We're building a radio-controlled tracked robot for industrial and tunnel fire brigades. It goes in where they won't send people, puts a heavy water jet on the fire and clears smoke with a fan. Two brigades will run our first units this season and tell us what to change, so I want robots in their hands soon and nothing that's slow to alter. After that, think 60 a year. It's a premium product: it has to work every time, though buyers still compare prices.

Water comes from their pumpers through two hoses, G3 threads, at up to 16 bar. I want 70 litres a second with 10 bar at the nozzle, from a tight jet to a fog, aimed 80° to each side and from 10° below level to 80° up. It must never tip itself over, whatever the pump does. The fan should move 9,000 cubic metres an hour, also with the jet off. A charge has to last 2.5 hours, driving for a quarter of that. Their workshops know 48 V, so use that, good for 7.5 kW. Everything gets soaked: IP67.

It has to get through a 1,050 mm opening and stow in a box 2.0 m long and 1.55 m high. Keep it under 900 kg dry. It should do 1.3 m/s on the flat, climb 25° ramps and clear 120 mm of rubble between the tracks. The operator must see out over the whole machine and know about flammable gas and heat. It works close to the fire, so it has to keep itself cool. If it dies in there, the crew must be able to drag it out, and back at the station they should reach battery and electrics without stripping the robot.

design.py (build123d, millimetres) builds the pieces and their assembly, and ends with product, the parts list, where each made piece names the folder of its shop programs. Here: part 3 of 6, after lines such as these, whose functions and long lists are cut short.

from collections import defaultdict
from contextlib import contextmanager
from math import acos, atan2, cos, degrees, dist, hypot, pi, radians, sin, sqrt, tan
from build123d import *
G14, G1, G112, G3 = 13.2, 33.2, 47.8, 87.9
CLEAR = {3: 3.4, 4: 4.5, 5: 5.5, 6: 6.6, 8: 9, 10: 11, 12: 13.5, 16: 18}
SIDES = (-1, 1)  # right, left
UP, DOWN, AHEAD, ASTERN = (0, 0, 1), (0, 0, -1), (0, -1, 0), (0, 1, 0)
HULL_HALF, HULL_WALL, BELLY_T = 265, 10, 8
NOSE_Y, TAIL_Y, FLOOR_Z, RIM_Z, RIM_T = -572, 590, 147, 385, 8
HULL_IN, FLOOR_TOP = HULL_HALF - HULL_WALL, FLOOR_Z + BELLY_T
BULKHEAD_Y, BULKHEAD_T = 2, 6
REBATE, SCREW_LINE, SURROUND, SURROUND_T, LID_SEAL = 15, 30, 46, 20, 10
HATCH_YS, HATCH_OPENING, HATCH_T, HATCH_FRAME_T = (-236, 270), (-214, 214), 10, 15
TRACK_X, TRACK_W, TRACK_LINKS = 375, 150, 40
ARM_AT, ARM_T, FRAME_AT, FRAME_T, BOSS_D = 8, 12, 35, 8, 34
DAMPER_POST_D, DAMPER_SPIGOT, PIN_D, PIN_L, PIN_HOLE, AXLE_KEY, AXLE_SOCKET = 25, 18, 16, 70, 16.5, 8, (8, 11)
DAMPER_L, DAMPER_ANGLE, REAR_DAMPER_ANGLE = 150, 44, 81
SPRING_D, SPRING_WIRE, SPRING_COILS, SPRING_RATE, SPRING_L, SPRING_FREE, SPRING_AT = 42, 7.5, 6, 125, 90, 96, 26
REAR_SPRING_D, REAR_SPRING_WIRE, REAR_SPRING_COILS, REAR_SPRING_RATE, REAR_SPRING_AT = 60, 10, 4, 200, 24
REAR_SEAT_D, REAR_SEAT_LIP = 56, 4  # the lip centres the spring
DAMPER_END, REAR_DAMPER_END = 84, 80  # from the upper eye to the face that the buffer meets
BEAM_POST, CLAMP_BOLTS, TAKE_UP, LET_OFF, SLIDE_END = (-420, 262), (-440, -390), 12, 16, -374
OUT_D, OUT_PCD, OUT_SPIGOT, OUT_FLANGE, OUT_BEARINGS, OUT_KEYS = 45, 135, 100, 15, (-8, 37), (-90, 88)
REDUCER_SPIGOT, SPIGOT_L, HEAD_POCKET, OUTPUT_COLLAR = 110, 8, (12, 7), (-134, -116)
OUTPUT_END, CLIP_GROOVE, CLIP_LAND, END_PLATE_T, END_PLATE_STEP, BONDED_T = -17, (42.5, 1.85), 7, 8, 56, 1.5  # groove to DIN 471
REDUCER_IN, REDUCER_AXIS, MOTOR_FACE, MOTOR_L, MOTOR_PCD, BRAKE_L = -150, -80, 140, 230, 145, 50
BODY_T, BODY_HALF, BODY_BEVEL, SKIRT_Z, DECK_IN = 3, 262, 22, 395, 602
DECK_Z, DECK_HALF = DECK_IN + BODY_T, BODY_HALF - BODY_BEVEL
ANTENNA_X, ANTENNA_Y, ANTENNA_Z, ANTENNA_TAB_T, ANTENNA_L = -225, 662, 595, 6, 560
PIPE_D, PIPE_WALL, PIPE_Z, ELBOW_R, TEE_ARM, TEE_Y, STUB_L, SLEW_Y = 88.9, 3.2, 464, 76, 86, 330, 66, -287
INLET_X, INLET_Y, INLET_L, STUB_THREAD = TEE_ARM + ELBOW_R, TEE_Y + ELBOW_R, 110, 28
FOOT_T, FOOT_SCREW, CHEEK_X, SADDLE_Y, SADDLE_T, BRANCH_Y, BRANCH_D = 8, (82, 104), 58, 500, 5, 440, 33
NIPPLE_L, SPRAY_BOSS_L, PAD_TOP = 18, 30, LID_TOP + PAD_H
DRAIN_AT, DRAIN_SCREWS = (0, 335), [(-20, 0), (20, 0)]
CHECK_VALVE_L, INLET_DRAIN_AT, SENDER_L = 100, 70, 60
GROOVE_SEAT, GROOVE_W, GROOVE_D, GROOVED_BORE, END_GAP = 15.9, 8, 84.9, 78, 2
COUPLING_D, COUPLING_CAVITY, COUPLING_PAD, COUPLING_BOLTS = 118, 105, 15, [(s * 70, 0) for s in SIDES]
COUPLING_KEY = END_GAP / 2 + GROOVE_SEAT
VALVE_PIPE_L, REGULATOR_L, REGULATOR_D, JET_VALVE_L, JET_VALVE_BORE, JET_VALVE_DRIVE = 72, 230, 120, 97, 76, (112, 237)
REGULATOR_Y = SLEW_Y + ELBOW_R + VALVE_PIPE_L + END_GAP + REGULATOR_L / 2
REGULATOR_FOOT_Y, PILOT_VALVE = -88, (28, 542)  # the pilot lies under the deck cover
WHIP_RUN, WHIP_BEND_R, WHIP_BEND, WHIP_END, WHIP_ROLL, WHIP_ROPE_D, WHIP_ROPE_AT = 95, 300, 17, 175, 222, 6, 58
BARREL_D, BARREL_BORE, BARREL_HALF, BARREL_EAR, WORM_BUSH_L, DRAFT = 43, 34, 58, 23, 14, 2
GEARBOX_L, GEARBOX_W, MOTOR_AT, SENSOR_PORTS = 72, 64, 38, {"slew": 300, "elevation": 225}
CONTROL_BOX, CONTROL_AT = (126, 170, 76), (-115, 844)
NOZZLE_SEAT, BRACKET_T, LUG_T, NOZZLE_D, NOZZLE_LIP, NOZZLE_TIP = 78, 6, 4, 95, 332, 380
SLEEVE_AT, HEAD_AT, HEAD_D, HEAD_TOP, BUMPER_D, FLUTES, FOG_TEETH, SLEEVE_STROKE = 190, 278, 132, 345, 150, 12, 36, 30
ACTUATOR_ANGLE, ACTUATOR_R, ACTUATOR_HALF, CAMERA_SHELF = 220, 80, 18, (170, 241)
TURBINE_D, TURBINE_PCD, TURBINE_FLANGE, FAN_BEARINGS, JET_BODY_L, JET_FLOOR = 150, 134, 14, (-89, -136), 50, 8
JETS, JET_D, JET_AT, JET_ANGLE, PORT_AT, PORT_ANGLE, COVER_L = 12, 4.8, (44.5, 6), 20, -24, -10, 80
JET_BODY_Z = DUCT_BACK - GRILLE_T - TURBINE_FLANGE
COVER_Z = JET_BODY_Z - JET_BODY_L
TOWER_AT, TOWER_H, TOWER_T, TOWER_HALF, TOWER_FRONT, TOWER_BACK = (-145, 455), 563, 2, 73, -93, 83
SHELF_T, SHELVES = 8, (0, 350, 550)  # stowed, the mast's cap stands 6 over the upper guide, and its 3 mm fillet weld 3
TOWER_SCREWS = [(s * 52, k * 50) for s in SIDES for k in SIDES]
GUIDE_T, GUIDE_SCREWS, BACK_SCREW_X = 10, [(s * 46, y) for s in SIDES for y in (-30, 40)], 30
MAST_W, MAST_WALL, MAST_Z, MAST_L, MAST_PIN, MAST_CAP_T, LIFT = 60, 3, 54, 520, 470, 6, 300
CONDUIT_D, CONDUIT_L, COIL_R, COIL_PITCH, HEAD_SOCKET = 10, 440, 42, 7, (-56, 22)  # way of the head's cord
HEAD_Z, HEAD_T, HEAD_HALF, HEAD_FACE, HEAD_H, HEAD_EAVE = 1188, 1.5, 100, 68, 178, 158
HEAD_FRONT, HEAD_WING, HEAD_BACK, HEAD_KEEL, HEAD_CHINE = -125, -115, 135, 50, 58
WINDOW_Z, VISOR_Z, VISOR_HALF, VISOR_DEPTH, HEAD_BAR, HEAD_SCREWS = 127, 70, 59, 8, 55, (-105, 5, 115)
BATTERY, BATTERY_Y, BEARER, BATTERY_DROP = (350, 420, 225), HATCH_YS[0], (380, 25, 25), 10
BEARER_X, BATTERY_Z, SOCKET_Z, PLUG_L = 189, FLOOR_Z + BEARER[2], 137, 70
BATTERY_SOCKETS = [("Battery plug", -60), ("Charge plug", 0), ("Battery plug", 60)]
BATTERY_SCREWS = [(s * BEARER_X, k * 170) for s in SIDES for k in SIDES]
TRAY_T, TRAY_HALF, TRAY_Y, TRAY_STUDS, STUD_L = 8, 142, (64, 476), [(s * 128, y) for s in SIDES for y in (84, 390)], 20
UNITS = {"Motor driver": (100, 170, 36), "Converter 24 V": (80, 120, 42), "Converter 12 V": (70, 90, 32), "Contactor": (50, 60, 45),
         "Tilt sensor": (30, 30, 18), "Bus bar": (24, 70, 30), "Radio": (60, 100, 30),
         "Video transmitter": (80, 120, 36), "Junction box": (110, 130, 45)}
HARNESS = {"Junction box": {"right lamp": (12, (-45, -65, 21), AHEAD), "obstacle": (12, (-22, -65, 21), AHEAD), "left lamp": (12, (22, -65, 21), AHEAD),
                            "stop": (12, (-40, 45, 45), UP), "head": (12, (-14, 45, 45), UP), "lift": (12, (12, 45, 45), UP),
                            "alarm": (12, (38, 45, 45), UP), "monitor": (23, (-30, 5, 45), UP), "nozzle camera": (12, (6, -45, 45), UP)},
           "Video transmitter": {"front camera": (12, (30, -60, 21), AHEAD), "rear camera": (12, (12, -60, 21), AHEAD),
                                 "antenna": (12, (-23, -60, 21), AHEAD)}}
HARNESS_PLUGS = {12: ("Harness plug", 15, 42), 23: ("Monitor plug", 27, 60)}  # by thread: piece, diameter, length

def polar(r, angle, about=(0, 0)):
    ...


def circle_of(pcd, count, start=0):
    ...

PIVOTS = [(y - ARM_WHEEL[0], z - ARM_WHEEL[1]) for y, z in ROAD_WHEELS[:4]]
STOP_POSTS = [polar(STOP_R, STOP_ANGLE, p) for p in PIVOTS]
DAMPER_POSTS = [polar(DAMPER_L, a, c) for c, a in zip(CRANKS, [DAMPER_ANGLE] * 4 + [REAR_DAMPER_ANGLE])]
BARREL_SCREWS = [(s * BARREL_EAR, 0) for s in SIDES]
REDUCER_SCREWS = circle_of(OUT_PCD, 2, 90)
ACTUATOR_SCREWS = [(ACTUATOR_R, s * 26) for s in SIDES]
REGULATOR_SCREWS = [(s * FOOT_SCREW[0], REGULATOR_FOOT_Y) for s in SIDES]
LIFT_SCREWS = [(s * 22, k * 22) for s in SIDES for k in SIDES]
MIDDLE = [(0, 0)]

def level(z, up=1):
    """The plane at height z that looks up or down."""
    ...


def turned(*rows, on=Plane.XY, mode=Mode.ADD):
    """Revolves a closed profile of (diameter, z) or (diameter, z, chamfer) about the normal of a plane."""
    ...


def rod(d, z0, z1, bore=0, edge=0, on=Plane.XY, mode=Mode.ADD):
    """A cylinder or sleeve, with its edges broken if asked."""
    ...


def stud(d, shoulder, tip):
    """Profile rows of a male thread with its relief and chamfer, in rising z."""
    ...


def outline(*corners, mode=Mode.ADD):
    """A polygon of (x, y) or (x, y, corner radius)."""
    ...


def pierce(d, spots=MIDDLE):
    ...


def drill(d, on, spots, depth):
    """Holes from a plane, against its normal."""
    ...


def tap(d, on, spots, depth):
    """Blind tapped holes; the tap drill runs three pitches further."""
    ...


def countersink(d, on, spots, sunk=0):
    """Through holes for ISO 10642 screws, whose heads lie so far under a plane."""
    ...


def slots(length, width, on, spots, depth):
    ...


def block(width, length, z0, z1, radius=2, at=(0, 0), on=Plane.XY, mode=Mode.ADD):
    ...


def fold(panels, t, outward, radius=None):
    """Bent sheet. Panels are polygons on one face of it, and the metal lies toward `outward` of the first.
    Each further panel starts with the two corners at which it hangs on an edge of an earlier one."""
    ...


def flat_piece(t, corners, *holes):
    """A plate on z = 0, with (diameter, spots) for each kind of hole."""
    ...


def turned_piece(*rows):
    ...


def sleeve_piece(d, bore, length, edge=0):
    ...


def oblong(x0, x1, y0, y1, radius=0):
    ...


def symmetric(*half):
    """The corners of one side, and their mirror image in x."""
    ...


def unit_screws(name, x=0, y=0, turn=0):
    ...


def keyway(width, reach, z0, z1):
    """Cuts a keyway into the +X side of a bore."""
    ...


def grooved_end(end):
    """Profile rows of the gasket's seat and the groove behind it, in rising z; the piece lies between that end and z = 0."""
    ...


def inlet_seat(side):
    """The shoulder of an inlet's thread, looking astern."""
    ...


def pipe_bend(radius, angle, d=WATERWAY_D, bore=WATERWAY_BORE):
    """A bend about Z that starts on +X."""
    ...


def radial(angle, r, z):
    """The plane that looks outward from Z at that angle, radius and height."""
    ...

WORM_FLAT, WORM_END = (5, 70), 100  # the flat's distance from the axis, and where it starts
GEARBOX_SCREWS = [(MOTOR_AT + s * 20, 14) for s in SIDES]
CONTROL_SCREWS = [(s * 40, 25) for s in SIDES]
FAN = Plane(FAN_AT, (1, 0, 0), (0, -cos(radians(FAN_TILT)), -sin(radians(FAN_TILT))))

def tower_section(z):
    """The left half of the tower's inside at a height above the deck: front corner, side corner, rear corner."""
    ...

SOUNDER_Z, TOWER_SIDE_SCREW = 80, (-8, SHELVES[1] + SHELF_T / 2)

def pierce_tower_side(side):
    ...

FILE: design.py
def make_tower_shell():
    """The front, both facets and the right side; the left side is welded on."""
    foot, top = ([(x, y, z) for x, y in tower_section(z)] for z in (0, TOWER_H))
    panels = [symmetric(foot[0], top[0])]
    panels += [[(s * x, y, z) for x, y, z in (foot[k], top[k], top[k + 1], foot[k + 1])] for s, k in ((-1, 0), (-1, 1), (1, 0))]
    front = Plane.XZ.offset(TOWER_T - TOWER_FRONT)
    with BuildPart() as part:
        fold(panels, TOWER_T, (0, -1, 0))
        slots(30, 6, front, [(0, TOWER_H - 17 - 12 * k) for k in range(3)], TOWER_T)
        drill(30.5, front, [(0, SOUNDER_Z)], TOWER_T)
        pierce_tower_side(-1)
    return part.part


def make_tower_side():
    foot, top = ([(y, z) for x, y in tower_section(z)[1:]] for z in (0, TOWER_H))
    with BuildPart() as part:
        with BuildSketch(Plane.YZ.offset(TOWER_HALF)):
            outline(*foot, *top[::-1])
        extrude(amount=TOWER_T)
        pierce_tower_side(1)
    return part.part


def tower_shelf(z):
    """A plate across the tower, tapped in its rear edge for the back cover."""
    front, side, rear = tower_section(z + SHELF_T)
    with BuildSketch() as shelf:
        outline(*symmetric((*front, 4), (*side, 4), rear))
        if z:
            RectangleRounded(MAST_W + 6, MAST_W + 6, 4, mode=Mode.SUBTRACT)
            pierce(5, GUIDE_SCREWS)
        else:
            pierce(8, TOWER_SCREWS)
            pierce(6, LIFT_SCREWS)
            pierce(30, [(0, 58)])
            pierce(16, [HEAD_SOCKET])
    extrude(shelf.sketch, SHELF_T)
    tap(4, Plane((0, TOWER_BACK, SHELF_T / 2), (1, 0, 0), (0, 1, 0)), [(s * BACK_SCREW_X, 0) for s in SIDES], 10)


def make_tower_foot():
    with BuildPart() as part:
        tower_shelf(SHELVES[0])
    return part.part


def make_tower_shelf():
    with BuildPart() as part:
        tower_shelf(SHELVES[1])
        for s in SIDES:
            tap(4, Plane((s * TOWER_HALF, TOWER_SIDE_SCREW[0], SHELF_T / 2), (0, 1, 0), (s, 0, 0)), MIDDLE, 10)
    return part.part


def make_tower_top():
    with BuildPart() as part:
        tower_shelf(SHELVES[2])
    return part.part


BACK_SCREWS = [(s * BACK_SCREW_X, z + SHELF_T / 2) for s in SIDES for z in SHELVES]


def make_tower_back():
    half = TOWER_HALF + TOWER_T
    return flat_piece(TOWER_T, oblong(-half, half, 0, TOWER_H + 2, 2), (CLEAR[4], BACK_SCREWS))


def make_mast_guide():
    with BuildPart() as part:
        with BuildSketch():
            outline(*symmetric((24, -80, 6), (60, -36, 6), (60, 62, 8)))
            Rectangle(MAST_W + 0.9, MAST_W + 0.9, mode=Mode.SUBTRACT)
        extrude(amount=GUIDE_T)
        countersink(5, level(GUIDE_T), GUIDE_SCREWS)
    return part.part


def make_mast():
    with BuildPart() as part:
        block(MAST_W, MAST_W, 0, MAST_L, 2 * MAST_WALL)
        block(MAST_W - 2 * MAST_WALL, MAST_W - 2 * MAST_WALL, 0, MAST_L, MAST_WALL, mode=Mode.SUBTRACT)
        drill(8, Plane.YZ.offset(MAST_W / 2), [(0, MAST_PIN)], MAST_W)
    return part.part


def make_mast_conduit():  # in a corner of the mast: it keeps the head's cord off the lift actuator
    return sleeve_piece(CONDUIT_D, CONDUIT_D - 2, CONDUIT_L)


PAN_SEAT, PAN_FLAT = 52, (11.2, 26)  # top of the pan actuator's seat; its flat's distance from the axis and start


def make_mast_cap():
    with BuildPart() as part:
        turned((12, 0), (88, 0, 0.5), (88, MAST_CAP_T, 0.5), (24.97, MAST_CAP_T), (24.97, PAN_SEAT - 3.5, 0.5),
               *stud(22, PAN_SEAT - 3.5, PAN_SEAT + 10), (12, PAN_SEAT + 10))
        with Locations((PAN_FLAT[0], 0, PAN_FLAT[1])):
            Box(4, 20, PAN_SEAT - 3 - PAN_FLAT[1], align=(Align.MIN, Align.CENTER, Align.MIN), mode=Mode.SUBTRACT)
    return part.part


def head_corners(s):
    """On one side, the front and rear ends of the floor's edge, the chine, the eave and the roof's edge."""
    keel = HEAD_FACE + (HEAD_KEEL - HEAD_FACE) * (HEAD_WING - HEAD_FRONT) / (HEAD_BACK - HEAD_FRONT)
    chine = (HEAD_HALF - keel) * HEAD_CHINE / (HEAD_HALF - HEAD_KEEL)
    return [[(s * HEAD_FACE, HEAD_FRONT, 0), (s * HEAD_KEEL, HEAD_BACK, 0)],
            [(s * HEAD_HALF, HEAD_WING, chine), (s * HEAD_HALF, HEAD_BACK, HEAD_CHINE)],
            [(s * HEAD_HALF, HEAD_WING, HEAD_EAVE), (s * HEAD_HALF, HEAD_BACK, HEAD_EAVE)],
            [(s * HEAD_FACE, HEAD_FRONT, HEAD_H), (s * HEAD_FACE, HEAD_BACK, HEAD_H)]]


def make_head_tub():
    right, left = head_corners(-1), head_corners(1)
    with BuildPart() as part:
        fold([right[0] + left[0][::-1], *[c[k] + c[k + 1][::-1] for c in (right, left) for k in (0, 1)]], HEAD_T, (0, 0, -1))
        drill(44, level(0), MIDDLE, HEAD_T)
        drill(CLEAR[4], level(0), PAN_SCREWS, HEAD_T)
        drill(8, level(0), [(s * 36, y) for s in SIDES for y in (HEAD_FRONT + 12, HEAD_BACK - 12)], HEAD_T)  # drains
    return part.part


PAN_SCREWS = [(s * 30, k * 45) for s in SIDES for k in SIDES]
ROOF_SCREWS = [(s * HEAD_BAR, y) for s in SIDES for y in HEAD_SCREWS]
GAS_SCREWS = [(s * 30, 110) for s in SIDES]


def make_head_roof():
    right, left = head_corners(-1), head_corners(1)
    with BuildPart() as part:
        fold([right[3] + left[3][::-1], *[c[3] + c[2][::-1] for c in (right, left)]], HEAD_T, (0, 0, 1))
        drill(CLEAR[4], level(HEAD_H + HEAD_T), ROOF_SCREWS, HEAD_T)
    return part.part


def make_head_face():
    right, left = ([Vector(edge[0]) for edge in head_corners(s)] for s in SIDES)
    face = Plane.XZ.offset(HEAD_T - HEAD_FRONT)
    with BuildPart() as part:
        fold([[right[0], left[0], left[3], right[3]], *[[c[0], c[3], c[2], c[1]] for c in (right, left)]], HEAD_T, (0, -1, 0))
        block(2 * VISOR_HALF, HEAD_H, -HEAD_T, 0, 1, (0, VISOR_Z + HEAD_H / 2), face, Mode.SUBTRACT)
        slots(8, 3.5, face, [(s * (HEAD_FACE - x), z) for s in SIDES for x in (10, 22) for z in range(16, 62, 9)], HEAD_T)
        for s, corners in zip(SIDES, (right, left)):
            across = Vector(HEAD_HALF - HEAD_FACE, s * (HEAD_WING - HEAD_FRONT))
            wing = Plane(corners[0], across, across.cross(Vector(0, 0, 1))).offset(HEAD_T)
            slots(8, 3.5, wing, [(s * x, z) for x, low in ((10, 25), (22, 34)) for z in range(low, 71, 9)], HEAD_T)
    return part.part


def make_head_visor():  # the recess in which the window lies: a tray with sloping cheeks and sill, welded behind the face
    half, sill, back = VISOR_HALF - VISOR_DEPTH, VISOR_Z + VISOR_DEPTH, HEAD_FRONT + VISOR_DEPTH
    cheeks = [[(s * half, back, sill + 2), (s * half, back, HEAD_H), (s * VISOR_HALF, HEAD_FRONT, HEAD_H), (s * VISOR_HALF, HEAD_FRONT, VISOR_Z + 2)]
              for s in SIDES]
    ledge = [(2 - half, back, sill), (half - 2, back, sill), (VISOR_HALF - 2, HEAD_FRONT, VISOR_Z), (2 - VISOR_HALF, HEAD_FRONT, VISOR_Z)]
    with BuildPart() as part:
        fold([symmetric((half, back, sill), (half, back, HEAD_H)), *cheeks, ledge], HEAD_T, ASTERN)
        drill(50.5, Plane.XZ.offset(-back), [(0, WINDOW_Z)], HEAD_T)
    return part.part


def make_head_back():
    return flat_piece(HEAD_T, symmetric(*[(x, z) for _, (x, y, z) in head_corners(1)]), (CLEAR[4], GAS_SCREWS))


def make_head_bar():
    with BuildPart() as part:
        with Locations((0, HEAD_BACK, 0)):
            Box(20, HEAD_BACK - HEAD_FRONT - VISOR_DEPTH - HEAD_T, 6, align=(Align.CENTER, Align.MAX, Align.MAX))
        drill(4, level(0), [(0, y) for y in HEAD_SCREWS], 6)
    return part.part


# ======== Standard parts

FLATS = {6: 10, 8: 13, 10: 16, 12: 18, 16: 24, 22: 30, 25: 32, 30: 36, 50: 60, 63: 72}
SCREW_STANDARDS = {"Cap screw": "ISO4762", "Button screw": "ISO7380", "Sunk screw": "ISO10642", "Bolt": "ISO4017"}


def hexagon(flats, z0, z1, on=Plane.XY, mode=Mode.ADD):
    with BuildSketch(on.offset(z0)) as shape:
        RegularPolygon(flats / 2, 6, major_radius=False)
    extrude(shape.sketch, z1 - z0, mode=mode)


def make_screw(kind, d, length):
    shank = [(0, -length), (d, -length, min(0.12 * d, 0.6))]
    with BuildPart() as part:
        if kind == "Cap screw":
            head = {3: 5.5, 4: 7, 5: 8.5, 6: 10, 8: 13, 10: 16, 12: 18}[d]
            turned(*shank, (d, 0), (head, 0), (head, d, d / 10), (0, d))
            hexagon({3: 2.5, 4: 3, 5: 4, 6: 5, 8: 6, 10: 8, 12: 10}[d], 0.45 * d, d, mode=Mode.SUBTRACT)
        elif kind == "Button screw":
            head = {4: 7.6, 5: 9.5, 6: 10.5}[d]
            turned(*shank, (d, 0), (head, 0), (head, 0.08 * d), (0.9 * head, 0.22 * d), (0.8 * d, 0.55 * d), (0, 0.55 * d))
            hexagon({4: 2.5, 5: 3, 6: 4}[d], 0.2 * d, d, mode=Mode.SUBTRACT)
        elif kind == "Sunk screw":
            turned(*shank, (d, -0.62 * d), (2.24 * d, 0), (0, 0))
            hexagon({4: 2.5, 5: 3, 8: 5}[d], -0.44 * d, 0, mode=Mode.SUBTRACT)
        else:
            turned(*shank, (d, 0), (0, 0))
            hexagon(FLATS[d], 0, {6: 4, 8: 5.3, 10: 6.4, 12: 7.5, 16: 10}[d])
    return part.part


def make_nut(d, height, collar=0):
    with BuildPart() as part:
        hexagon(FLATS[d], 0, height)
        if collar:
            turned((0, height), (0.94 * FLATS[d], height), (1.2 * d, height + collar), (0, height + collar))
        rod(d, 0, height + collar, mode=Mode.SUBTRACT)
    return part.part


def make_standoff(d, flats, length, stub):
    with BuildPart() as part:
        hexagon(flats, 0, length)
        rod(d, -stub, 0)
        drill(d, level(length), MIDDLE, 2.2 * d)
    return part.part


def make_shoulder_screw():
    with BuildPart() as part:
        turned((0, -ARM_T), (12, -ARM_T, 0.6), (12, 0), (PIN_D - 0.05, 0), (PIN_D - 0.05, 16), (24, 16), (24, 27, 1), (0, 27))
        hexagon(8, 21, 27, mode=Mode.SUBTRACT)
    return part.part


def make_damper_pin():
    with BuildPart() as part:
        rod(PIN_D + 0.02, -PIN_L, 0, edge=0.8)
        tap(8, level(0), MIDDLE, 16)
    return part.part


def make_drain_plug():
    with BuildPart() as part:
        rod(G14, -HATCH_T, 0, edge=0.5)
        hexagon(7, -5, 0, mode=Mode.SUBTRACT)
    return part.part


def make_harness_plug(thread):
    _, d, length = HARNESS_PLUGS[thread]
    return turned_piece((thread, 1), (d, 1), (d, length - 12), (d - 5, length), (0, length), (0, 11), (thread, 11))


def nipple(z):
    """Profile rows of a grease nipple's head to DIN 71412, in rising z."""
    return [(4.8, z), (4.8, z + 3), (6.5, z + 4), (6.5, z + 7, 1.5), (0, z + 7)]


def make_grease_nipple():
    with BuildPart() as part:
        turned((0, -6), (6, -6), (6, 3), *nipple(3))
        hexagon(7, 0, 3)
    return part.part


def make_grease_bolt():
    with BuildPart() as part:
        turned((0, -25), (10, -25, 0.6), (10, 6.4), *nipple(6.4))
        hexagon(FLATS[10], 0, 6.4)
        drill(3, level(6), MIDDLE, 31)
    return part.part


def make_key(width, height, length):
    with BuildPart() as part:
        with BuildSketch():
            SlotOverall(length - 0.2, width)
        extrude(amount=height)
    return part.part


def make_o_ring(bore, cord):
    with BuildPart() as part:
        Torus((bore + cord) / 2, cord / 2)
    return part.part


def make_circlip(bore, d, t):
    with BuildPart() as part:
        rod(d, 0, t, bore)
        block(d / 2, bore / 8, 0, t, 0.2, (d / 2, 0), mode=Mode.SUBTRACT)
    return part.part


def make_lip_seal(shaft, d, width):
    return turned_piece((shaft + 5, 0), (d + 0.2, 0, 0.5), (d + 0.2, width), (shaft + 2, width), (shaft - 0.6, width - 1.5),
                        (shaft + 2, width / 2), (shaft - 0.6, 2))


def make_grommet():
    return turned_piece((5.2, -BODY_T - 2), (13, -BODY_T - 2, 1), (13, -BODY_T), (9, -BODY_T), (9, 0), (10.2, 0), (8.6, 2), (5.2, 2))

def make_weld_stud():  # with the collar that welding leaves
    return turned_piece((0, 0), (9, 0), (9, 2.5), (8, 3), (8, STUD_L, 0.5), (0, STUD_L))


def make_cord_grip():
    return turned_piece((6, -2, 0.5), (CONDUIT_D - 0.2, -2, 0.5), (CONDUIT_D - 0.2, 0), (CONDUIT_D - 1.8, 0), (CONDUIT_D - 1.8, 12, 0.5), (6, 12))


def make_head_socket():
    with BuildPart() as part:
        turned((0, -26), (14, -26), (14, -SHELF_T), (16, -SHELF_T), (16, 0), (12, 0), (12, 11), (0, 11))
        hexagon(19, 0, 3)
    return part.part


def make_head_plug():
    with BuildPart() as part:
        turned((12, 3), (17, 3), (17, 24, 2), (0, 24), (0, 12), (12, 12))
        rod(10, 0, 30, on=Plane((0, 0, 17.5), (1, 0, 0), (0, -1, 0)))
    return part.part


def make_gland():
    with BuildPart() as part:
        turned((0, -12), (25, -12), (25, 0), (28, 0), (28, 24, 3), (0, 24))
        hexagon(30, 0, 5)
        hexagon(30, 10, 19)
        rod(18, -12, 24, mode=Mode.SUBTRACT)
    return part.part


# ======== Bought units

def damper_eye(z, bore):
    rod(26, -7.8, 7.8, bore, on=Plane((0, 0, z), (0, 1, 0), (1, 0, 0)))


def damper_body(d, seat, end):
    with BuildPart() as part:
        damper_eye(0, PIN_D + 0.07)
        turned((0, 10), (15, 10), (15, 19), (d, seat - 3), (d, seat), (25, seat), (25, end, 1),
               (10.1, end), (10.1, end - 5), (20.1, end - 5), (20.1, seat + 1), (0, seat + 1))
    return part.part


def damper_rod(d, seat):
    with BuildPart() as part:
        damper_eye(DAMPER_L, PIN_D)
        turned((0, 54), (20, 54), (20, 63), (10, 63), (10, seat), (d, seat), (d, seat + 3), (15, seat + 6),
               (15, DAMPER_L - 10), (0, DAMPER_L - 10))
    return part.part


def make_damper_body():
    return damper_body(SPRING_D, SPRING_AT, DAMPER_END)


def make_damper_rod():
    return damper_rod(SPRING_D, SPRING_AT + SPRING_L)


def with_spring_lip(blank, z):
    d = REAR_SPRING_D - 2 * REAR_SPRING_WIRE - 1
    with BuildPart() as part:
        add(blank)
        rod(d, z, z + REAR_SEAT_LIP, d - 2 * REAR_SEAT_LIP)
    return part.part


def make_rear_damper_body():
    return with_spring_lip(damper_body(REAR_SEAT_D, REAR_SPRING_AT, REAR_DAMPER_END), REAR_SPRING_AT)


def make_rear_damper_rod():
    seat = REAR_SPRING_AT + SPRING_L
    return with_spring_lip(damper_rod(REAR_SEAT_D, seat), seat - REAR_SEAT_LIP)


MOTOR_SEAT = Plane((-MOTOR_FACE, 0, REDUCER_AXIS), (0, 1, 0), (-1, 0, 0))


def make_reducer_case():
    with BuildPart() as part:
        block(156, 156, REDUCER_IN, -26, 34)
        turned((0, -30), (158, -30), (158, -HULL_WALL), (REDUCER_SPIGOT, -HULL_WALL), (REDUCER_SPIGOT, SPIGOT_L - HULL_WALL, 1),
               (OUT_SPIGOT, SPIGOT_L - HULL_WALL, 0.5), (OUT_SPIGOT, -HULL_WALL), (0, -HULL_WALL))
        rod(108, -70, 0, on=MOTOR_SEAT)
        block(130, 130, -16, 0, 12, on=MOTOR_SEAT)
        rod(60.1, REDUCER_IN, 0, mode=Mode.SUBTRACT)
        rod(73, OUTPUT_COLLAR[0] - 0.1, OUTPUT_COLLAR[1] + 0.1, mode=Mode.SUBTRACT)
        drill(40.1, MOTOR_SEAT, MIDDLE, MOTOR_FACE)
        rod(53, -80.1, -69.9, on=MOTOR_SEAT, mode=Mode.SUBTRACT)
        drill(95, MOTOR_SEAT, MIDDLE, 5)
        drill(8, MOTOR_SEAT, circle_of(MOTOR_PCD, 4, 45), 16)
        drill(10, level(-HULL_WALL), circle_of(OUT_PCD, 6), 20)
        drill(6, level(-HULL_WALL), REDUCER_SCREWS, 14)
    return part.part


def make_reducer_output():  # the reducer's own bearings locate it, and it slides on shaft and key
    with BuildPart() as part:
        rod(60, REDUCER_IN - 2, OUTPUT_END, 40, 0.5)
        rod(72, *OUTPUT_COLLAR, 40)
        keyway(12, 23.3, REDUCER_IN - 2, 0)
    return part.part


def make_reducer_input():
    with BuildPart() as part:
        rod(40, 30.2 - MOTOR_FACE, -6)
        rod(52, -80, -70)
        drill(22, level(0), MIDDLE, 58)
        keyway(6, 13.8, -58, 0)
    return part.part


def make_motor_stator():
    with BuildPart() as part:
        block(130, 130, 0, 12, 12)
        rod(94.95, -4, 0)
        rod(116, 0, MOTOR_L)
        with Locations((0, 0, MOTOR_L / 2 + 15)), PolarLocations(59, 20):
            Box(6, 4, MOTOR_L - 50)
        turned((0, -4), (25.1, -4), (25.1, 24), (70, 24), (70, MOTOR_L - 24), (20.1, MOTOR_L - 24), (20.1, MOTOR_L), (0, MOTOR_L), mode=Mode.SUBTRACT)
        drill(CLEAR[8], level(12), circle_of(MOTOR_PCD, 4, 45), 12)
    return part.part


def make_motor_rotor():  # with the brake's disc on its tail
    with BuildPart() as part:
        turned((0, -55), (22, -55, 1), (22, -5), (25, -5), (25, 24.1), (68, 24.1), (68, MOTOR_L - 24.1), (20, MOTOR_L - 24.1), (20, MOTOR_L + 1),
               (86, MOTOR_L + 1), (86, MOTOR_L + 9), (12, MOTOR_L + 9), (12, MOTOR_L + BRAKE_L + 20), (0, MOTOR_L + BRAKE_L + 20))
        block(6, 6, -50, -12, 0.3, (10.5, 0))
    return part.part


def make_motor_brake():  # with its release lever
    with BuildPart() as part:
        turned((90, 0), (108, 0), (108, BRAKE_L, 4), (14, BRAKE_L), (14, 9.3), (90, 9.3))
        block(16, 24, 14, 22, 2, (0, 62))
    return part.part


def make_motor_encoder():
    return turned_piece((12.2, 0), (58, 0), (58, 30, 3), (0, 30), (0, 22), (12.2, 22))


def battery_socket(x):
    return Plane((x, BATTERY[1] / 2, SOCKET_Z), (1, 0, 0), (0, 1, 0))


def make_battery():  # its contacts lie deep in touch-proof sockets
    width, length, height = BATTERY
    with BuildPart() as part:
        block(width, length, -BATTERY_DROP, height - BATTERY_DROP, 8)
        chamfer(edges().group_by(Axis.Z)[0], 3)
        block(width + 52, length - 40, 0, 5, 6)
        drill(CLEAR[8], level(5), BATTERY_SCREWS, 5)
        for _, x in BATTERY_SOCKETS:
            drill(25, battery_socket(x), MIDDLE, 20)
    return part.part


def make_battery_plug(d):
    return turned_piece((0, -16), (25, -16, 1), (25, 0), (36, 0), (36, 22, 2), (d, 22), (d, PLUG_L, 3), (0, PLUG_L))


def sockets(name):
    """The thread and the face of each harness socket on a unit."""
    return [(thread, Plane(spot, (1, 0, 0), way)) for thread, spot, way in HARNESS.get(name, {}).values()]


def make_unit(name):
    """A boxed unit on a foot with two holes; drivers and converters have fins."""
    width, length, height = UNITS[name]
    with BuildPart() as part:
        block(width, length, 0, height, 4)
        block(width, length + 28, 0, 3, 4)
        drill(CLEAR[5], level(3), unit_screws(name), 3)
        if name.startswith(("Motor", "Converter", "Video")):
            with Locations((0, 0, height)), GridLocations(9, 0, width // 9 - 1, 1):
                Box(5, length, 12, mode=Mode.SUBTRACT)
        for thread, face in sockets(name):
            rod(thread, 0, 10, on=face)
    return part.part


def panel_unit(thread, depth, *front):
    """A unit that goes through a panel on a thread; `front` is its profile outside the panel."""
    turned((0, -depth), (thread - 4, -depth), (thread - 4, -20), (thread, -20), (thread, 0), *front)


def make_lamp():
    with BuildPart() as part:
        panel_unit(63, 45, (68, 0), (68, 2, 1), (60, 2), (58, -3), (0, -3))
        with Locations(*[(*spot, -3) for spot in MIDDLE + circle_of(38, 6)]):
            Cone(2.5, 8.5, 6, align=(Align.CENTER, Align.CENTER, Align.MAX), mode=Mode.SUBTRACT)
    return part.part


def make_camera():
    with BuildPart() as part:
        panel_unit(50, 60, (56, 0), (56, 2), (46, 2), (42, -4), (26, -4), (24, -1), (14, -1), (12, -3), (0, -2))
    return part.part


def make_obstacle_sensor():
    with BuildPart() as part:
        panel_unit(30, 45, (42, 0), (42, 3, 1), (34, 3), (34, 2), (0, 2))
    return part.part


def make_alarm():
    with BuildPart() as part:
        panel_unit(30, 30, (36, 0), (36, 1.5), (26, 1.5), (24, -6), (0, -4))
    return part.part


def make_stop_button():
    with BuildPart() as part:
        panel_unit(22, 42, (30, 0), (30, 6), (20, 6), (20, 11), (38, 11), (37, 17), (28, 22), (14, 24), (0, 24.5))
    return part.part


def make_isolator():
    with BuildPart() as part:
        panel_unit(30, 55, (56, 0), (56, 10, 2), (0, 10))
        block(50, 12, 10, 28, 5)
    return part.part


def make_charge_socket():
    with BuildPart() as part:
        panel_unit(30, 40, (44, 0), (44, 4), (38, 4), (38, 22, 2), (0, 22))
    return part.part


def make_fuse_holder(thread, depth):  # the fuse comes out with the screw cap
    with BuildPart() as part:
        panel_unit(thread, depth, (thread + 12, 0), (thread + 12, 4), (thread + 2, 4), (thread + 2, 6), (thread + 6, 6), (thread + 6, 22, 2), (0, 22))
    return part.part


def make_hull_vent():  # it breathes through a membrane under its cap, which a venting cell blows off
    with BuildPart() as part:
        turned((22, -16), (30, -16), (30, 0), (40, 0), (40, 6), (32, 6), (32, 9), (42, 9), (42, 18, 2), (0, 18), (0, 7), (22, 7))
    return part.part


def make_brake_release():
    with BuildPart() as part:
        panel_unit(22, 60, (32, 0), (32, 5, 1), (12, 5), (12, 26), (0, 26))
        block(14, 60, 22, 36, 6)
    return part.part


def make_antenna():
    with BuildPart() as part:
        panel_unit(16, 24, (30, 0), (30, 10, 2), (24, 10), (24, ANTENNA_L - 22), (34, ANTENNA_L - 18), (34, ANTENNA_L, 6), (0, ANTENNA_L))
    return part.part


def make_spray_nozzle():  # its slit looks ahead, and lays a curtain of water along deck, flank and track to the nose
    with BuildPart() as part:
        panel_unit(10, 28, (12, 0), (12, 16, 3), (0, 16))
        hexagon(16, 0, 7)
        rod(3, -28, 12, mode=Mode.SUBTRACT)
        with BuildSketch(level(10)):
            outline((1, 0), polar(12, 150), polar(12, 210))
        extrude(amount=2, mode=Mode.SUBTRACT)
    return part.part


def make_spray_tee():
    with BuildPart() as part:
        turned((0, -10), (G14, -10), (G14, 0), (18, 0), (18, 22, 2), (0, 22))
        rod(13, -24, 24, on=Plane((0, 0, 13), (0, 1, 0), (1, 0, 0)))
        drill(8, Plane((24, 0, 13), (0, 1, 0), (1, 0, 0)), MIDDLE, 48)
        drill(7, level(13), MIDDLE, 23)
    return part.part


def make_pipe_elbow():
    return pipe_bend(ELBOW_R, 90, PIPE_D, PIPE_D - 2 * PIPE_WALL)


def make_pipe_tee():
    with BuildPart() as part:
        for d, mode in ((PIPE_D, Mode.ADD), (PIPE_D - 2 * PIPE_WALL, Mode.SUBTRACT)):
            rod(d, -TEE_ARM, TEE_ARM, on=Plane.YZ, mode=mode)
            rod(d - 0.4, 0, TEE_ARM, on=Plane.XZ, mode=mode)
    return part.part


WHIP_KNEE = polar(WHIP_BEND_R, 180 - WHIP_BEND, (WHIP_BEND_R, WHIP_RUN))
WHIP_TIP = Pos(WHIP_KNEE[0], 0, WHIP_KNEE[1]) * Rot(0, WHIP_BEND, 0) * Pos(0, 0, WHIP_END)
INLET_ENDS = [inlet_seat(s) * Pos(0, 0, CHECK_VALVE_L) for s in SIDES]
WHIP = INLET_ENDS[1] * Rot(0, 0, WHIP_ROLL)
COUPLINGS = (INLET_ENDS[0], WHIP * WHIP_TIP * Rot(0, 0, -WHIP_ROLL))
INLET_DRAIN = radial(180, 56, INLET_DRAIN_AT)


def make_tail_hose():
    ropes = [(0, s * WHIP_ROPE_AT) for s in SIDES]
    with BuildPart() as part:
        with BuildLine(Plane.XZ):
            run = Line((0, 30), (0, WHIP_RUN))
            TangentArc(run @ 1, WHIP_KNEE, tangent=run % 1)
            PolarLine(WHIP_KNEE, WHIP_END - 10, 90 - WHIP_BEND)
        with BuildSketch(level(30)):
            Circle(46)
            pierce(76)
            with Locations(*ropes):
                Circle(WHIP_ROPE_D / 2)
        sweep()
        drill(G3, level(32), MIDDLE, 32)
        turned((G3, 0), (100, 0, 1), (100, 80, 1), (74, 80), (74, 32), (G3, 32))
        turned((74, -50), (100, -50, 1), (100, 0, 1), (G3, 0), (G3, STUB_THREAD, 1.5), (74, STUB_THREAD), on=Plane(WHIP_TIP))
        for fitting in (level(34), Plane(WHIP_TIP).offset(-2)):
            for s in SIDES:
                block(16, 19, -14, 0, 4, (0, s * (WHIP_ROPE_AT - 2)), fitting)
    return part.part


def make_check_valve():  # a port underneath, on the robot's side of its flap, drains the main
    end = CHECK_VALVE_L + STUB_THREAD
    with BuildPart() as part:
        turned((G3, 0), (100, 0, 1), (100, 44), (112, 50), (112, 92), (100, CHECK_VALVE_L), (G3, CHECK_VALVE_L), (G3, end, 1.5), (76, end), (76, 32), (G3, 32))
        drill(G14, INLET_DRAIN, MIDDLE, 20)
    return part.part


def make_hose_inlet():  # DN80 claw coupling
    with BuildPart() as part:
        turned((G3, 0), (100, 0, 1), (100, 38), (116, 38, 2), (116, 56, 2), (76, 56), (76, 32), (G3, 32))
        for s in SIDES:
            block(12, 34, 56, 70, 3, (s * 48, 0))
    return part.part


def make_coupling_half():  # its keys fill both grooves, and bear on their floors before the bolt pads meet
    half, key = COUPLING_KEY + GROOVE_W - 0.1, COUPLING_KEY
    pad = Plane.XZ.offset(-COUPLING_PAD)
    with BuildPart() as part:
        rod(COUPLING_D, -half, half, edge=4)
        block(2 * COUPLING_BOLTS[1][0] + 24, 28, 0, COUPLING_PAD, 10, on=pad)
        turned((0, -half), (GROOVE_D, -half), (GROOVE_D, -key), (COUPLING_CAVITY, -key), (COUPLING_CAVITY, key), (GROOVE_D, key), (GROOVE_D, half),
               (0, half), mode=Mode.SUBTRACT)
        drill(CLEAR[10], Plane.XZ, COUPLING_BOLTS, COUPLING_PAD)
        split(bisect_by=Plane.XZ.offset(-0.5), keep=Keep.BOTTOM)
    return part.part


def make_coupling_gasket():
    with BuildPart() as part:
        rod(COUPLING_CAVITY, -COUPLING_KEY, COUPLING_KEY, PIPE_D - 2.4)
    return part.part


def make_regulator():  # an axial valve; the water that its pilot lets through moves the piston
    half, foot = REGULATOR_L / 2, Plane((0, PAD_TOP - PIPE_Z, REGULATOR_Y - REGULATOR_FOOT_Y), (1, 0, 0), (0, 1, 0))
    pilot = Plane((0, PILOT_VALVE[1] - PIPE_Z, REGULATOR_Y - PILOT_VALVE[0]), (0, 0, 1), (-1, 0, 0))
    with BuildPart() as part:
        turned((0, -half), *grooved_end(-half), (PIPE_D, 28 - half), (REGULATOR_D, 44 - half), (REGULATOR_D, half - 44), (PIPE_D, half - 28),
               *grooved_end(half), (0, half))
        block(2 * FOOT_SCREW[0] + 28, 30, 0, FOOT_T, 6, on=foot)
        drill(CLEAR[12], foot.offset(FOOT_T), [(x, 0) for x, _ in REGULATOR_SCREWS], FOOT_T)
        block(44, 48, -22, 22, 4, on=pilot)
        rod(36, 0, 66, edge=2, on=pilot)
        rod(GROOVED_BORE, -half, half, mode=Mode.SUBTRACT)
    return part.part


VALVE_L, DRAIN_H, SPOUT_Z = 96, 80, 38


def make_fan_valve():
    with BuildPart() as part:
        hexagon(41, 0, VALVE_L)
        block(54, 54, 20, 64, 8)
        block(78, 62, 14, 66, 6, (-62, 0))
        turned((0, 0), (G1, 0), (G1, 20), (25, 20), (25, VALVE_L - 20), (G1, VALVE_L - 20), (G1, VALVE_L), (0, VALVE_L), mode=Mode.SUBTRACT)
    return part.part


def make_jet_valve():  # its actuator lies to the side, under the deck
    half, (near, far) = JET_VALVE_L / 2, JET_VALVE_DRIVE
    with BuildPart() as part:
        turned((0, -half), *grooved_end(-half), (PIPE_D, -22), (110, -22, 3), (110, 22, 3), (PIPE_D, 22), *grooved_end(half), (0, half))
        rod(36, 0, near, on=Plane.YZ)
        block(100, 115, near, far, 14, (0, -18), Plane.YZ)
        rod(JET_VALVE_BORE, -half, half, mode=Mode.SUBTRACT)
        rod(14.1, -48, near + 20, on=Plane.YZ, mode=Mode.SUBTRACT)
    return part.part


def make_jet_valve_disc():
    rim = JET_VALVE_BORE - 0.2
    with BuildPart() as part:
        turned((0, -5), (rim - 20, -5), (rim, -1), (rim, 1), (rim - 20, 5), (0, 5), on=Plane.ZX)
        rod(14, -47.9, JET_VALVE_DRIVE[0] + 19.9, on=Plane.YZ)
    return part.part


def make_pressure_sender():
    with BuildPart() as part:
        turned((0, -11), (G14, -11), (G14, 0), (19, 0), (19, SENDER_L - 12, 2), (12, SENDER_L - 12), (12, SENDER_L), (0, SENDER_L))
        hexagon(22, 1, 9)
    return part.part


def make_drain_outlet():
    spout = Plane((0, 0, SPOUT_Z), (1, 0, 0), (0, 1, 0))
    with BuildPart() as part:
        block(58, 58, 0, DRAIN_H, 14)
        rod(44, 0, 70, on=spout)
        rod(38, -10, 70, on=spout, mode=Mode.SUBTRACT)
        drill(40, level(DRAIN_H), MIDDLE, DRAIN_H - 18)
        drill(G112, level(DRAIN_H), MIDDLE, 20)
        drill(8, level(0, -1), DRAIN_SCREWS, 12)
    return part.part


VALVE_Z, SPRAY_TEE_Z = (PIPE_Z + PIPE_D / 2 + rise for rise in (NIPPLE_L, SPRAY_BOSS_L))
VALVE_PORT, DRAIN_MOUTH = Plane((INLET_X, BRANCH_Y, VALVE_Z + VALVE_L)), Plane((*DRAIN_AT, DECK_Z + DRAIN_H))
JET_INLET = Plane(FAN.location * radial(PORT_ANGLE, TURBINE_D / 2, JET_BODY_Z + PORT_AT).location)
JET_OUTLET = Plane(FAN.location * level(COVER_Z - COVER_L, -1).location)
HOSE_BELLY = (330, 385, 920)  # toward which the supply hose bows


def make_supply_hose():
    with BuildPart() as part:
        with BuildLine():
            Bezier(JET_INLET.offset(40).origin, JET_INLET.offset(260).origin, HOSE_BELLY, VALVE_PORT.offset(180).origin, VALVE_PORT.offset(40).origin)
        with BuildSketch(JET_INLET.offset(40)):
            Circle(21)
            pierce(32)
        sweep()
        for port in (JET_INLET, VALVE_PORT):
            turned((26, -17), (G1, -17), (G1, 0), (50, 0), (50, 14, 1), (46, 14), (46, 46), (26, 46), on=port)
    return part.part


def make_return_hose():
    start = JET_OUTLET.offset(2)
    corner = start.origin + start.z_dir * (DRAIN_AT[1] - start.origin.Y) / start.z_dir.Y
    with BuildPart() as part:
        with BuildLine():
            FilletPolyline(start.origin, corner, DRAIN_MOUTH.offset(30).origin, radius=36)
        with BuildSketch(start):
            Circle(23)
            pierce(38)
        sweep()
        turned((G112, -18), (58, -18, 1), (58, 6, 1), (37, 6), (37, 0), (G112, 0), on=JET_OUTLET)
        turned((37, -17), (G112, -17), (G112, 0), (58, 0), (58, 12, 1), (50, 12), (50, 40), (37, 40), on=DRAIN_MOUTH)
    return part.part


def make_mist_lance():  # its jet looks between two rings of the rear guard
    jet = Plane((0, 0, 95), (0, 1, 0), (1, 0, 0))
    with BuildPart() as part:
        turned((0, -11), (G14, -11), (G14, 0), (16, 0), (16, 130), (22, 130, 2), (22, 156, 4), (0, 156))
        hexagon(19, 0, 8)
        rod(12, 0, 32, on=jet)
        rod(3, 0, 32, on=jet, mode=Mode.SUBTRACT)
        drill(8, level(98), MIDDLE, 109)
    return part.part


GEARBOX_BACK = Plane((GEARBOX_W / 2, 0, 0), (0, 0, 1), (1, 0, 0))


def make_gearmotor_case():
    with BuildPart() as part:
        block(GEARBOX_W, GEARBOX_W - 8, 0, GEARBOX_L, 8)
        turned((0, 30), (44, 30), (44, 62), (52, 66), (52, 158), (55, 158), (55, 185, 2), (0, 185), on=Plane((0, 0, MOTOR_AT), (0, 1, 0), (-1, 0, 0)))
        drill(20.1, level(GEARBOX_L), MIDDLE, GEARBOX_L)
        rod(37, MOTOR_AT - 6.1, MOTOR_AT + 6.1, mode=Mode.SUBTRACT)
        drill(CLEAR[5], level(GEARBOX_L), BARREL_SCREWS, GEARBOX_L)
        drill(5, GEARBOX_BACK, GEARBOX_SCREWS, 11)
    return part.part


HANDWHEEL_AT, HANDWHEEL_HUB = GEARBOX_L + 28, 24


def flat_on(reach, z0, z1, mode=Mode.SUBTRACT):
    """Cuts the flat on a 12 mm shaft, or fills it in in a bore."""
    with Locations((reach, 0, z0)):
        Box(2, 8, z1 - z0, align=(Align.MIN, Align.CENTER, Align.MIN), mode=mode)


def make_gearmotor_shaft():
    end, socket = HANDWHEEL_AT + HANDWHEEL_HUB - 1, WORM_END - BARREL_HALF + 2
    with BuildPart() as part:
        turned((12, 0.5), (20, 0.5), (20, HANDWHEEL_AT), (12, HANDWHEEL_AT), (12, end), (0, end), (0, socket), (12, socket))
        rod(36, MOTOR_AT - 6, MOTOR_AT + 6, 18)
        flat_on(WORM_FLAT[0] + 0.03, WORM_FLAT[1] - BARREL_HALF + 1, socket, Mode.ADD)
        flat_on(WORM_FLAT[0], HANDWHEEL_AT, end)
        drill(6, level(end), MIDDLE, 14)
    return part.part


def make_handwheel():
    with BuildPart() as part:
        rod(30, 0, HANDWHEEL_HUB + 4, CLEAR[6], 1)
        with Locations((0, 0, 40)):
            Torus(50, 7)
        with Locations((0, 0, 29)), PolarLocations(30, 3):
            Box(42, 11, 5, rotation=(0, -29, 0))
        drill(12, level(HANDWHEEL_HUB), MIDDLE, HANDWHEEL_HUB)
        flat_on(WORM_FLAT[0], 0, HANDWHEEL_HUB, Mode.ADD)
    return part.part


def make_hall_switch():
    with BuildPart() as part:
        turned((0, -11), (12, -11), (12, 14), (15, 14), (15, 30, 2), (0, 30))
        hexagon(17, 0, 5)
    return part.part


def make_drain_cock():
    with BuildPart() as part:
        turned((0, -8), (G14, -8), (G14, 0), (14, 0), (14, 18), (8, 18), (8, 26), (4, 26), (4, 16), (0, 16))
        hexagon(17, 0, 6)
        block(16, 3, 9, 17, 1, (-12, 0))
    return part.part


def make_port_plug():
    with BuildPart() as part:
        turned((0, -9), (12, -9), (12, 0), (17, 0), (17, 3, 0.5), (0, 3))
        hexagon(6, -3, 3, mode=Mode.SUBTRACT)
    return part.part


CONTROL_GLANDS = [(x, -60) for x in (-42, -16, 10, 36)]
CONTROL_BACK = Plane((0, CONTROL_BOX[1] / 2, 0), (-1, 0, 0), (0, 1, 0))


def make_control_box():
    width, length, height = CONTROL_BOX
    plate = Plane((-width / 2, 0, height / 2), (0, -1, 0), (-1, 0, 0))
    with BuildPart() as part:
        block(width, length, 0, height, 5)
        block(104, 42, 0, 2, 4, on=plate)
        with Locations(plate.offset(2)), GridLocations(94, 32, 2, 2):  # rivets
            Cone(2.5, 1.5, 1.2, align=(Align.CENTER, Align.CENTER, Align.MIN))
        for x in (-38, 38):
            turned((0, 0), (14, 0), (14, 4), (6, 4), (6, 16, 1), (0, 16), on=Plane((x, -length / 2, 52), (1, 0, 0), (0, -1, 0)))
        for spot in CONTROL_GLANDS:
            hexagon(18, -20, 0, Plane((*spot, 0)))
        drill(5, CONTROL_BACK, CONTROL_SCREWS, 11)
    return part.part


def make_gauge():
    with BuildPart() as part:
        turned((0, -10), (G14, -10), (G14, 0), (16, 0), (16, 10), (58, 10, 2), (58, 32), (64, 32), (64, 38, 2), (55, 38), (55, 35), (0, 35))
        hexagon(17, 0, 8)
        block(2, 28, 35, 36, 0.5, (0, 9))
        with Locations((0, 0, 35)), PolarLocations(25, 26, -45, 270, endpoint=True):
            Box(3, 0.6, 0.6, mode=Mode.SUBTRACT)
    return part.part


def make_sleeve_actuator():
    tube, motor = (Plane((ACTUATOR_R, s * ACTUATOR_HALF, 0)) for s in SIDES)
    with BuildPart() as part:
        block(40, 76, 0, 62, 16, (ACTUATOR_R, 0))
        rod(33, 40, 162, edge=3, on=tube)
        rod(36, 40, 152, edge=3, on=motor)
        block(43, 79, 52, 58, 17, (ACTUATOR_R, 0))  # the joint of its gear case
        with Locations(motor.offset(152)), PolarLocations(11, 2):  # screw heads
            Cylinder(3, 5)
        with Locations(Plane((ACTUATOR_R + 20, 0, 26), (0, 1, 0), (1, 0, 0))), GridLocations(36, 32, 2, 2):
            Cylinder(3, 4)
        rod(20.1, 90, 100 + SLEEVE_STROKE, on=tube, mode=Mode.SUBTRACT)
        rod(12.1, 90, 162, on=tube, mode=Mode.SUBTRACT)
        drill(5, level(11), ACTUATOR_SCREWS, 11)
    return part.part


SLEEVE_ROD_END = HEAD_AT - LUG_T - NOZZLE_SEAT - BRACKET_T


def make_sleeve_rod():
    return turned_piece((0, 90), (20, 90), (20, 100), (12, 100), (12, SLEEVE_ROD_END), (5, SLEEVE_ROD_END), (5, SLEEVE_ROD_END - 11), (0, SLEEVE_ROD_END - 11))


def make_nozzle_camera():
    return turned_piece((6, 0), (30, 0, 2), (30, 28), (40, 30), (40, 62), (48, 62), (48, 80), (42, 80), (42, 72), (0, 72), (0, 11), (6, 11))


def make_lift_actuator():
    with BuildPart() as part:
        block(57, 57, 0, 6, 6)
        rod(38, 0, 440)
        rod(30.1, 110, 122 + LIFT, mode=Mode.SUBTRACT)
        rod(22.1, 110, 440, mode=Mode.SUBTRACT)
        drill(CLEAR[6], level(6), LIFT_SCREWS, 6)
    return part.part


def make_lift_rod():
    eye = MAST_Z + MAST_PIN - SHELF_T
    with BuildPart() as part:
        turned((0, 110), (30, 110), (30, 122), (22, 122), (22, eye + 12, 2), (0, eye + 12))
        drill(8.1, Plane.XZ.offset(11), [(0, eye)], 22)
    return part.part


def make_pan_actuator():
    with BuildPart() as part:
        block(76, 110, 0, 38, 8)
        drill(40.1, level(38), MIDDLE, 38)
        rod(56, 14.9, 23.1, mode=Mode.SUBTRACT)
        drill(4, level(10), PAN_SCREWS, 10)
    return part.part


def make_pan_output():
    floor = HEAD_Z - (DECK_Z + MAST_Z + MAST_L)
    with BuildPart() as part:
        rod(40, MAST_CAP_T, PAN_SEAT, 25)
        rod(54, floor + 15, floor + 23, 30)
        block(3, 14, PAN_FLAT[1] + 1, PAN_SEAT - 4, 0.2, (PAN_FLAT[0] + 1.53, 0))
    return part.part


def make_gas_sensor():
    with BuildPart() as part:
        block(90, 70, 0, 36, 5)
        for x in (-28, 0, 28):
            rod(22, 36, 56, on=Plane((x, 0, 0)))
        drill(4, level(10), [(x, 0) for x, _ in GAS_SCREWS], 10)
    return part.part


# ======== Where each copy sits, in the order of assembly
# Pipe threads and the threads of the swivel caps, the nozzle and its stem are sealed and locked with anaerobic compound.

PLACES, BODIES, STEPS = defaultdict(list), defaultdict(list, hull=[]), [[]]
JOINS, JOINTS, STOPS, LOOPS, COUPLES, SPRINGS, BENDS, DRIVES = ([] for _ in range(8))
HERE = Location()


def axis_of(place):
    return Plane(place).z_dir


def put(piece, place, way=1, travel=80, body="hull", step=None, **joins):
    """Adds a copy and its step. way: a direction, or +-1 for its own Z; 0 puts it in with the copy before."""
    place = place.location if isinstance(place, Plane) else place
    PLACES[piece].append(place)
    name = f"{piece}-{len(PLACES[piece])}"
    BODIES[body].append(name)
    if way == 0:
        STEPS[-1][-1]["put"].append(name)
    else:
        STEPS[-1].append({"put": [name], **(step or {"from": axis_of(place) * way if way in SIDES else way, "travel": travel})})
    JOINS.extend([name, other, kind] for kind, others in joins.items() for other in ([others] if isinstance(others, str) else others))
    return name


@contextmanager
def aside(name, way=UP, travel=200, path=None):
    """What is put inside is built as a group, which then goes in as one."""
    STEPS.append([])
    yield
    steps = STEPS.pop()
    STEPS[-1] += [{"group": name, "steps": steps}, {"put": ["@" + name], **({"path": path} if path else {"from": way, "travel": travel})}]


def fasten(kind, d, length, face, spots=MIDDLE, body="hull"):
    """Screws whose heads bear on a face."""
    face = face.location if isinstance(face, Plane) else face
    for k, spot in enumerate(spots):
        put(f"{kind} M{d}x{length}", face * Pos(*spot), int(k == 0), length + 2, body)


def from_below(frame, z, spots):
    """The face and spots for screws that come from a frame's -Z side."""
    return frame * level(z, -1).location, [(x, -y) for x, y in spots]


def joint(name, kind, on, place, span=None, way=1):
    """A joint along or about the Z of a place; it moves the body of the same name."""
    JOINTS.append({"name": name, "type": kind, "on": on, "moves": name, "at": place.position, "axis": axis_of(place) * way, **({"range": span} if span else {})})


def bearing(size, place, way, seat, fixed, turning, travel=80):
    put(f"Bearing {size} outer", place, way, travel, fixed, **({"press": seat} if seat else {}))
    return put(f"Bearing {size} inner", place, 0, body=turning)


def in_panel(piece, face, wall, thread, body="hull", onward=None):
    """A unit in a panel's hole, with its nut behind."""
    face = face.location if isinstance(face, Plane) else face
    name = put(piece, face, 1, 70, body)
    put(f"Lock nut M{thread}", face * level(-wall, -1).location, 1, 60, body, onward and {"path": [axis_of(face) * -30, onward]})
    return name


def across(x, at=(0, 0), way=1):
    """A place with Z across the robot and X astern."""
    return Plane((x, *at), ASTERN, (way, 0, 0)).location


def upright(y, at=(0, 0)):
    """A place with Z ahead and Y up."""
    return Plane((at[0], y, at[1]), (1, 0, 0), AHEAD).location


def outboard(side, u, at=(0, 0), way=1):
    """A place so far outward from the middle of a track, with Z outward or inward."""
    return across(side * (TRACK_X + u), at, side * way)


def plate_at(side, u, t, at=(0, 0)):
    """For a plate that lies from u to u + t outward from the middle of a track."""
    return across(side * (TRACK_X + u) + min(side, 0) * t, at)


def lay_hull():
    belly = put("Hull belly", HERE)
    nose = put("Hull nose", upright(NOSE_Y + BELLY_T), weld=belly)
    frames = [put("Hatch frame", Pos(0, y, FLOOR_TOP), weld=belly) for y in HATCH_YS]
    walls = [put("Hull side", plate_at(s, HULL_IN - TRACK_X, HULL_WALL), (s, 0, 0), weld=[belly, nose]) for s in SIDES]
    for side, wall in zip(SIDES, walls):
        for piece, spots in (("Pivot post", PIVOTS[:3]), ("Twin pivot post", PIVOTS[3:]), ("Beam post", [BEAM_POST]),
                             ("Damper post", DAMPER_POSTS), ("Stop post", STOP_POSTS)):
            for k, spot in enumerate(spots):
                put(piece, outboard(side, 0, spot), int(k == 0), 20, weld=wall)
    put("Bulkhead", upright(BULKHEAD_Y), UP, 250, weld=[frames[0], *walls])
    with aside("rim"):
        frame = put("Rim frame", Pos(0, 0, RIM_Z - SURROUND_T))
        put("Hull rim", Pos(0, 0, RIM_Z), weld=[frame, belly, nose, *walls])
    for k, place in enumerate(PLACES["Damper post"], 1):  # chilled, and driven in flush with the other posts' ends
        put("Damper pin", place * Pos(0, 0, FRAME_AT), 1, 40, press=f"Damper post-{k}")
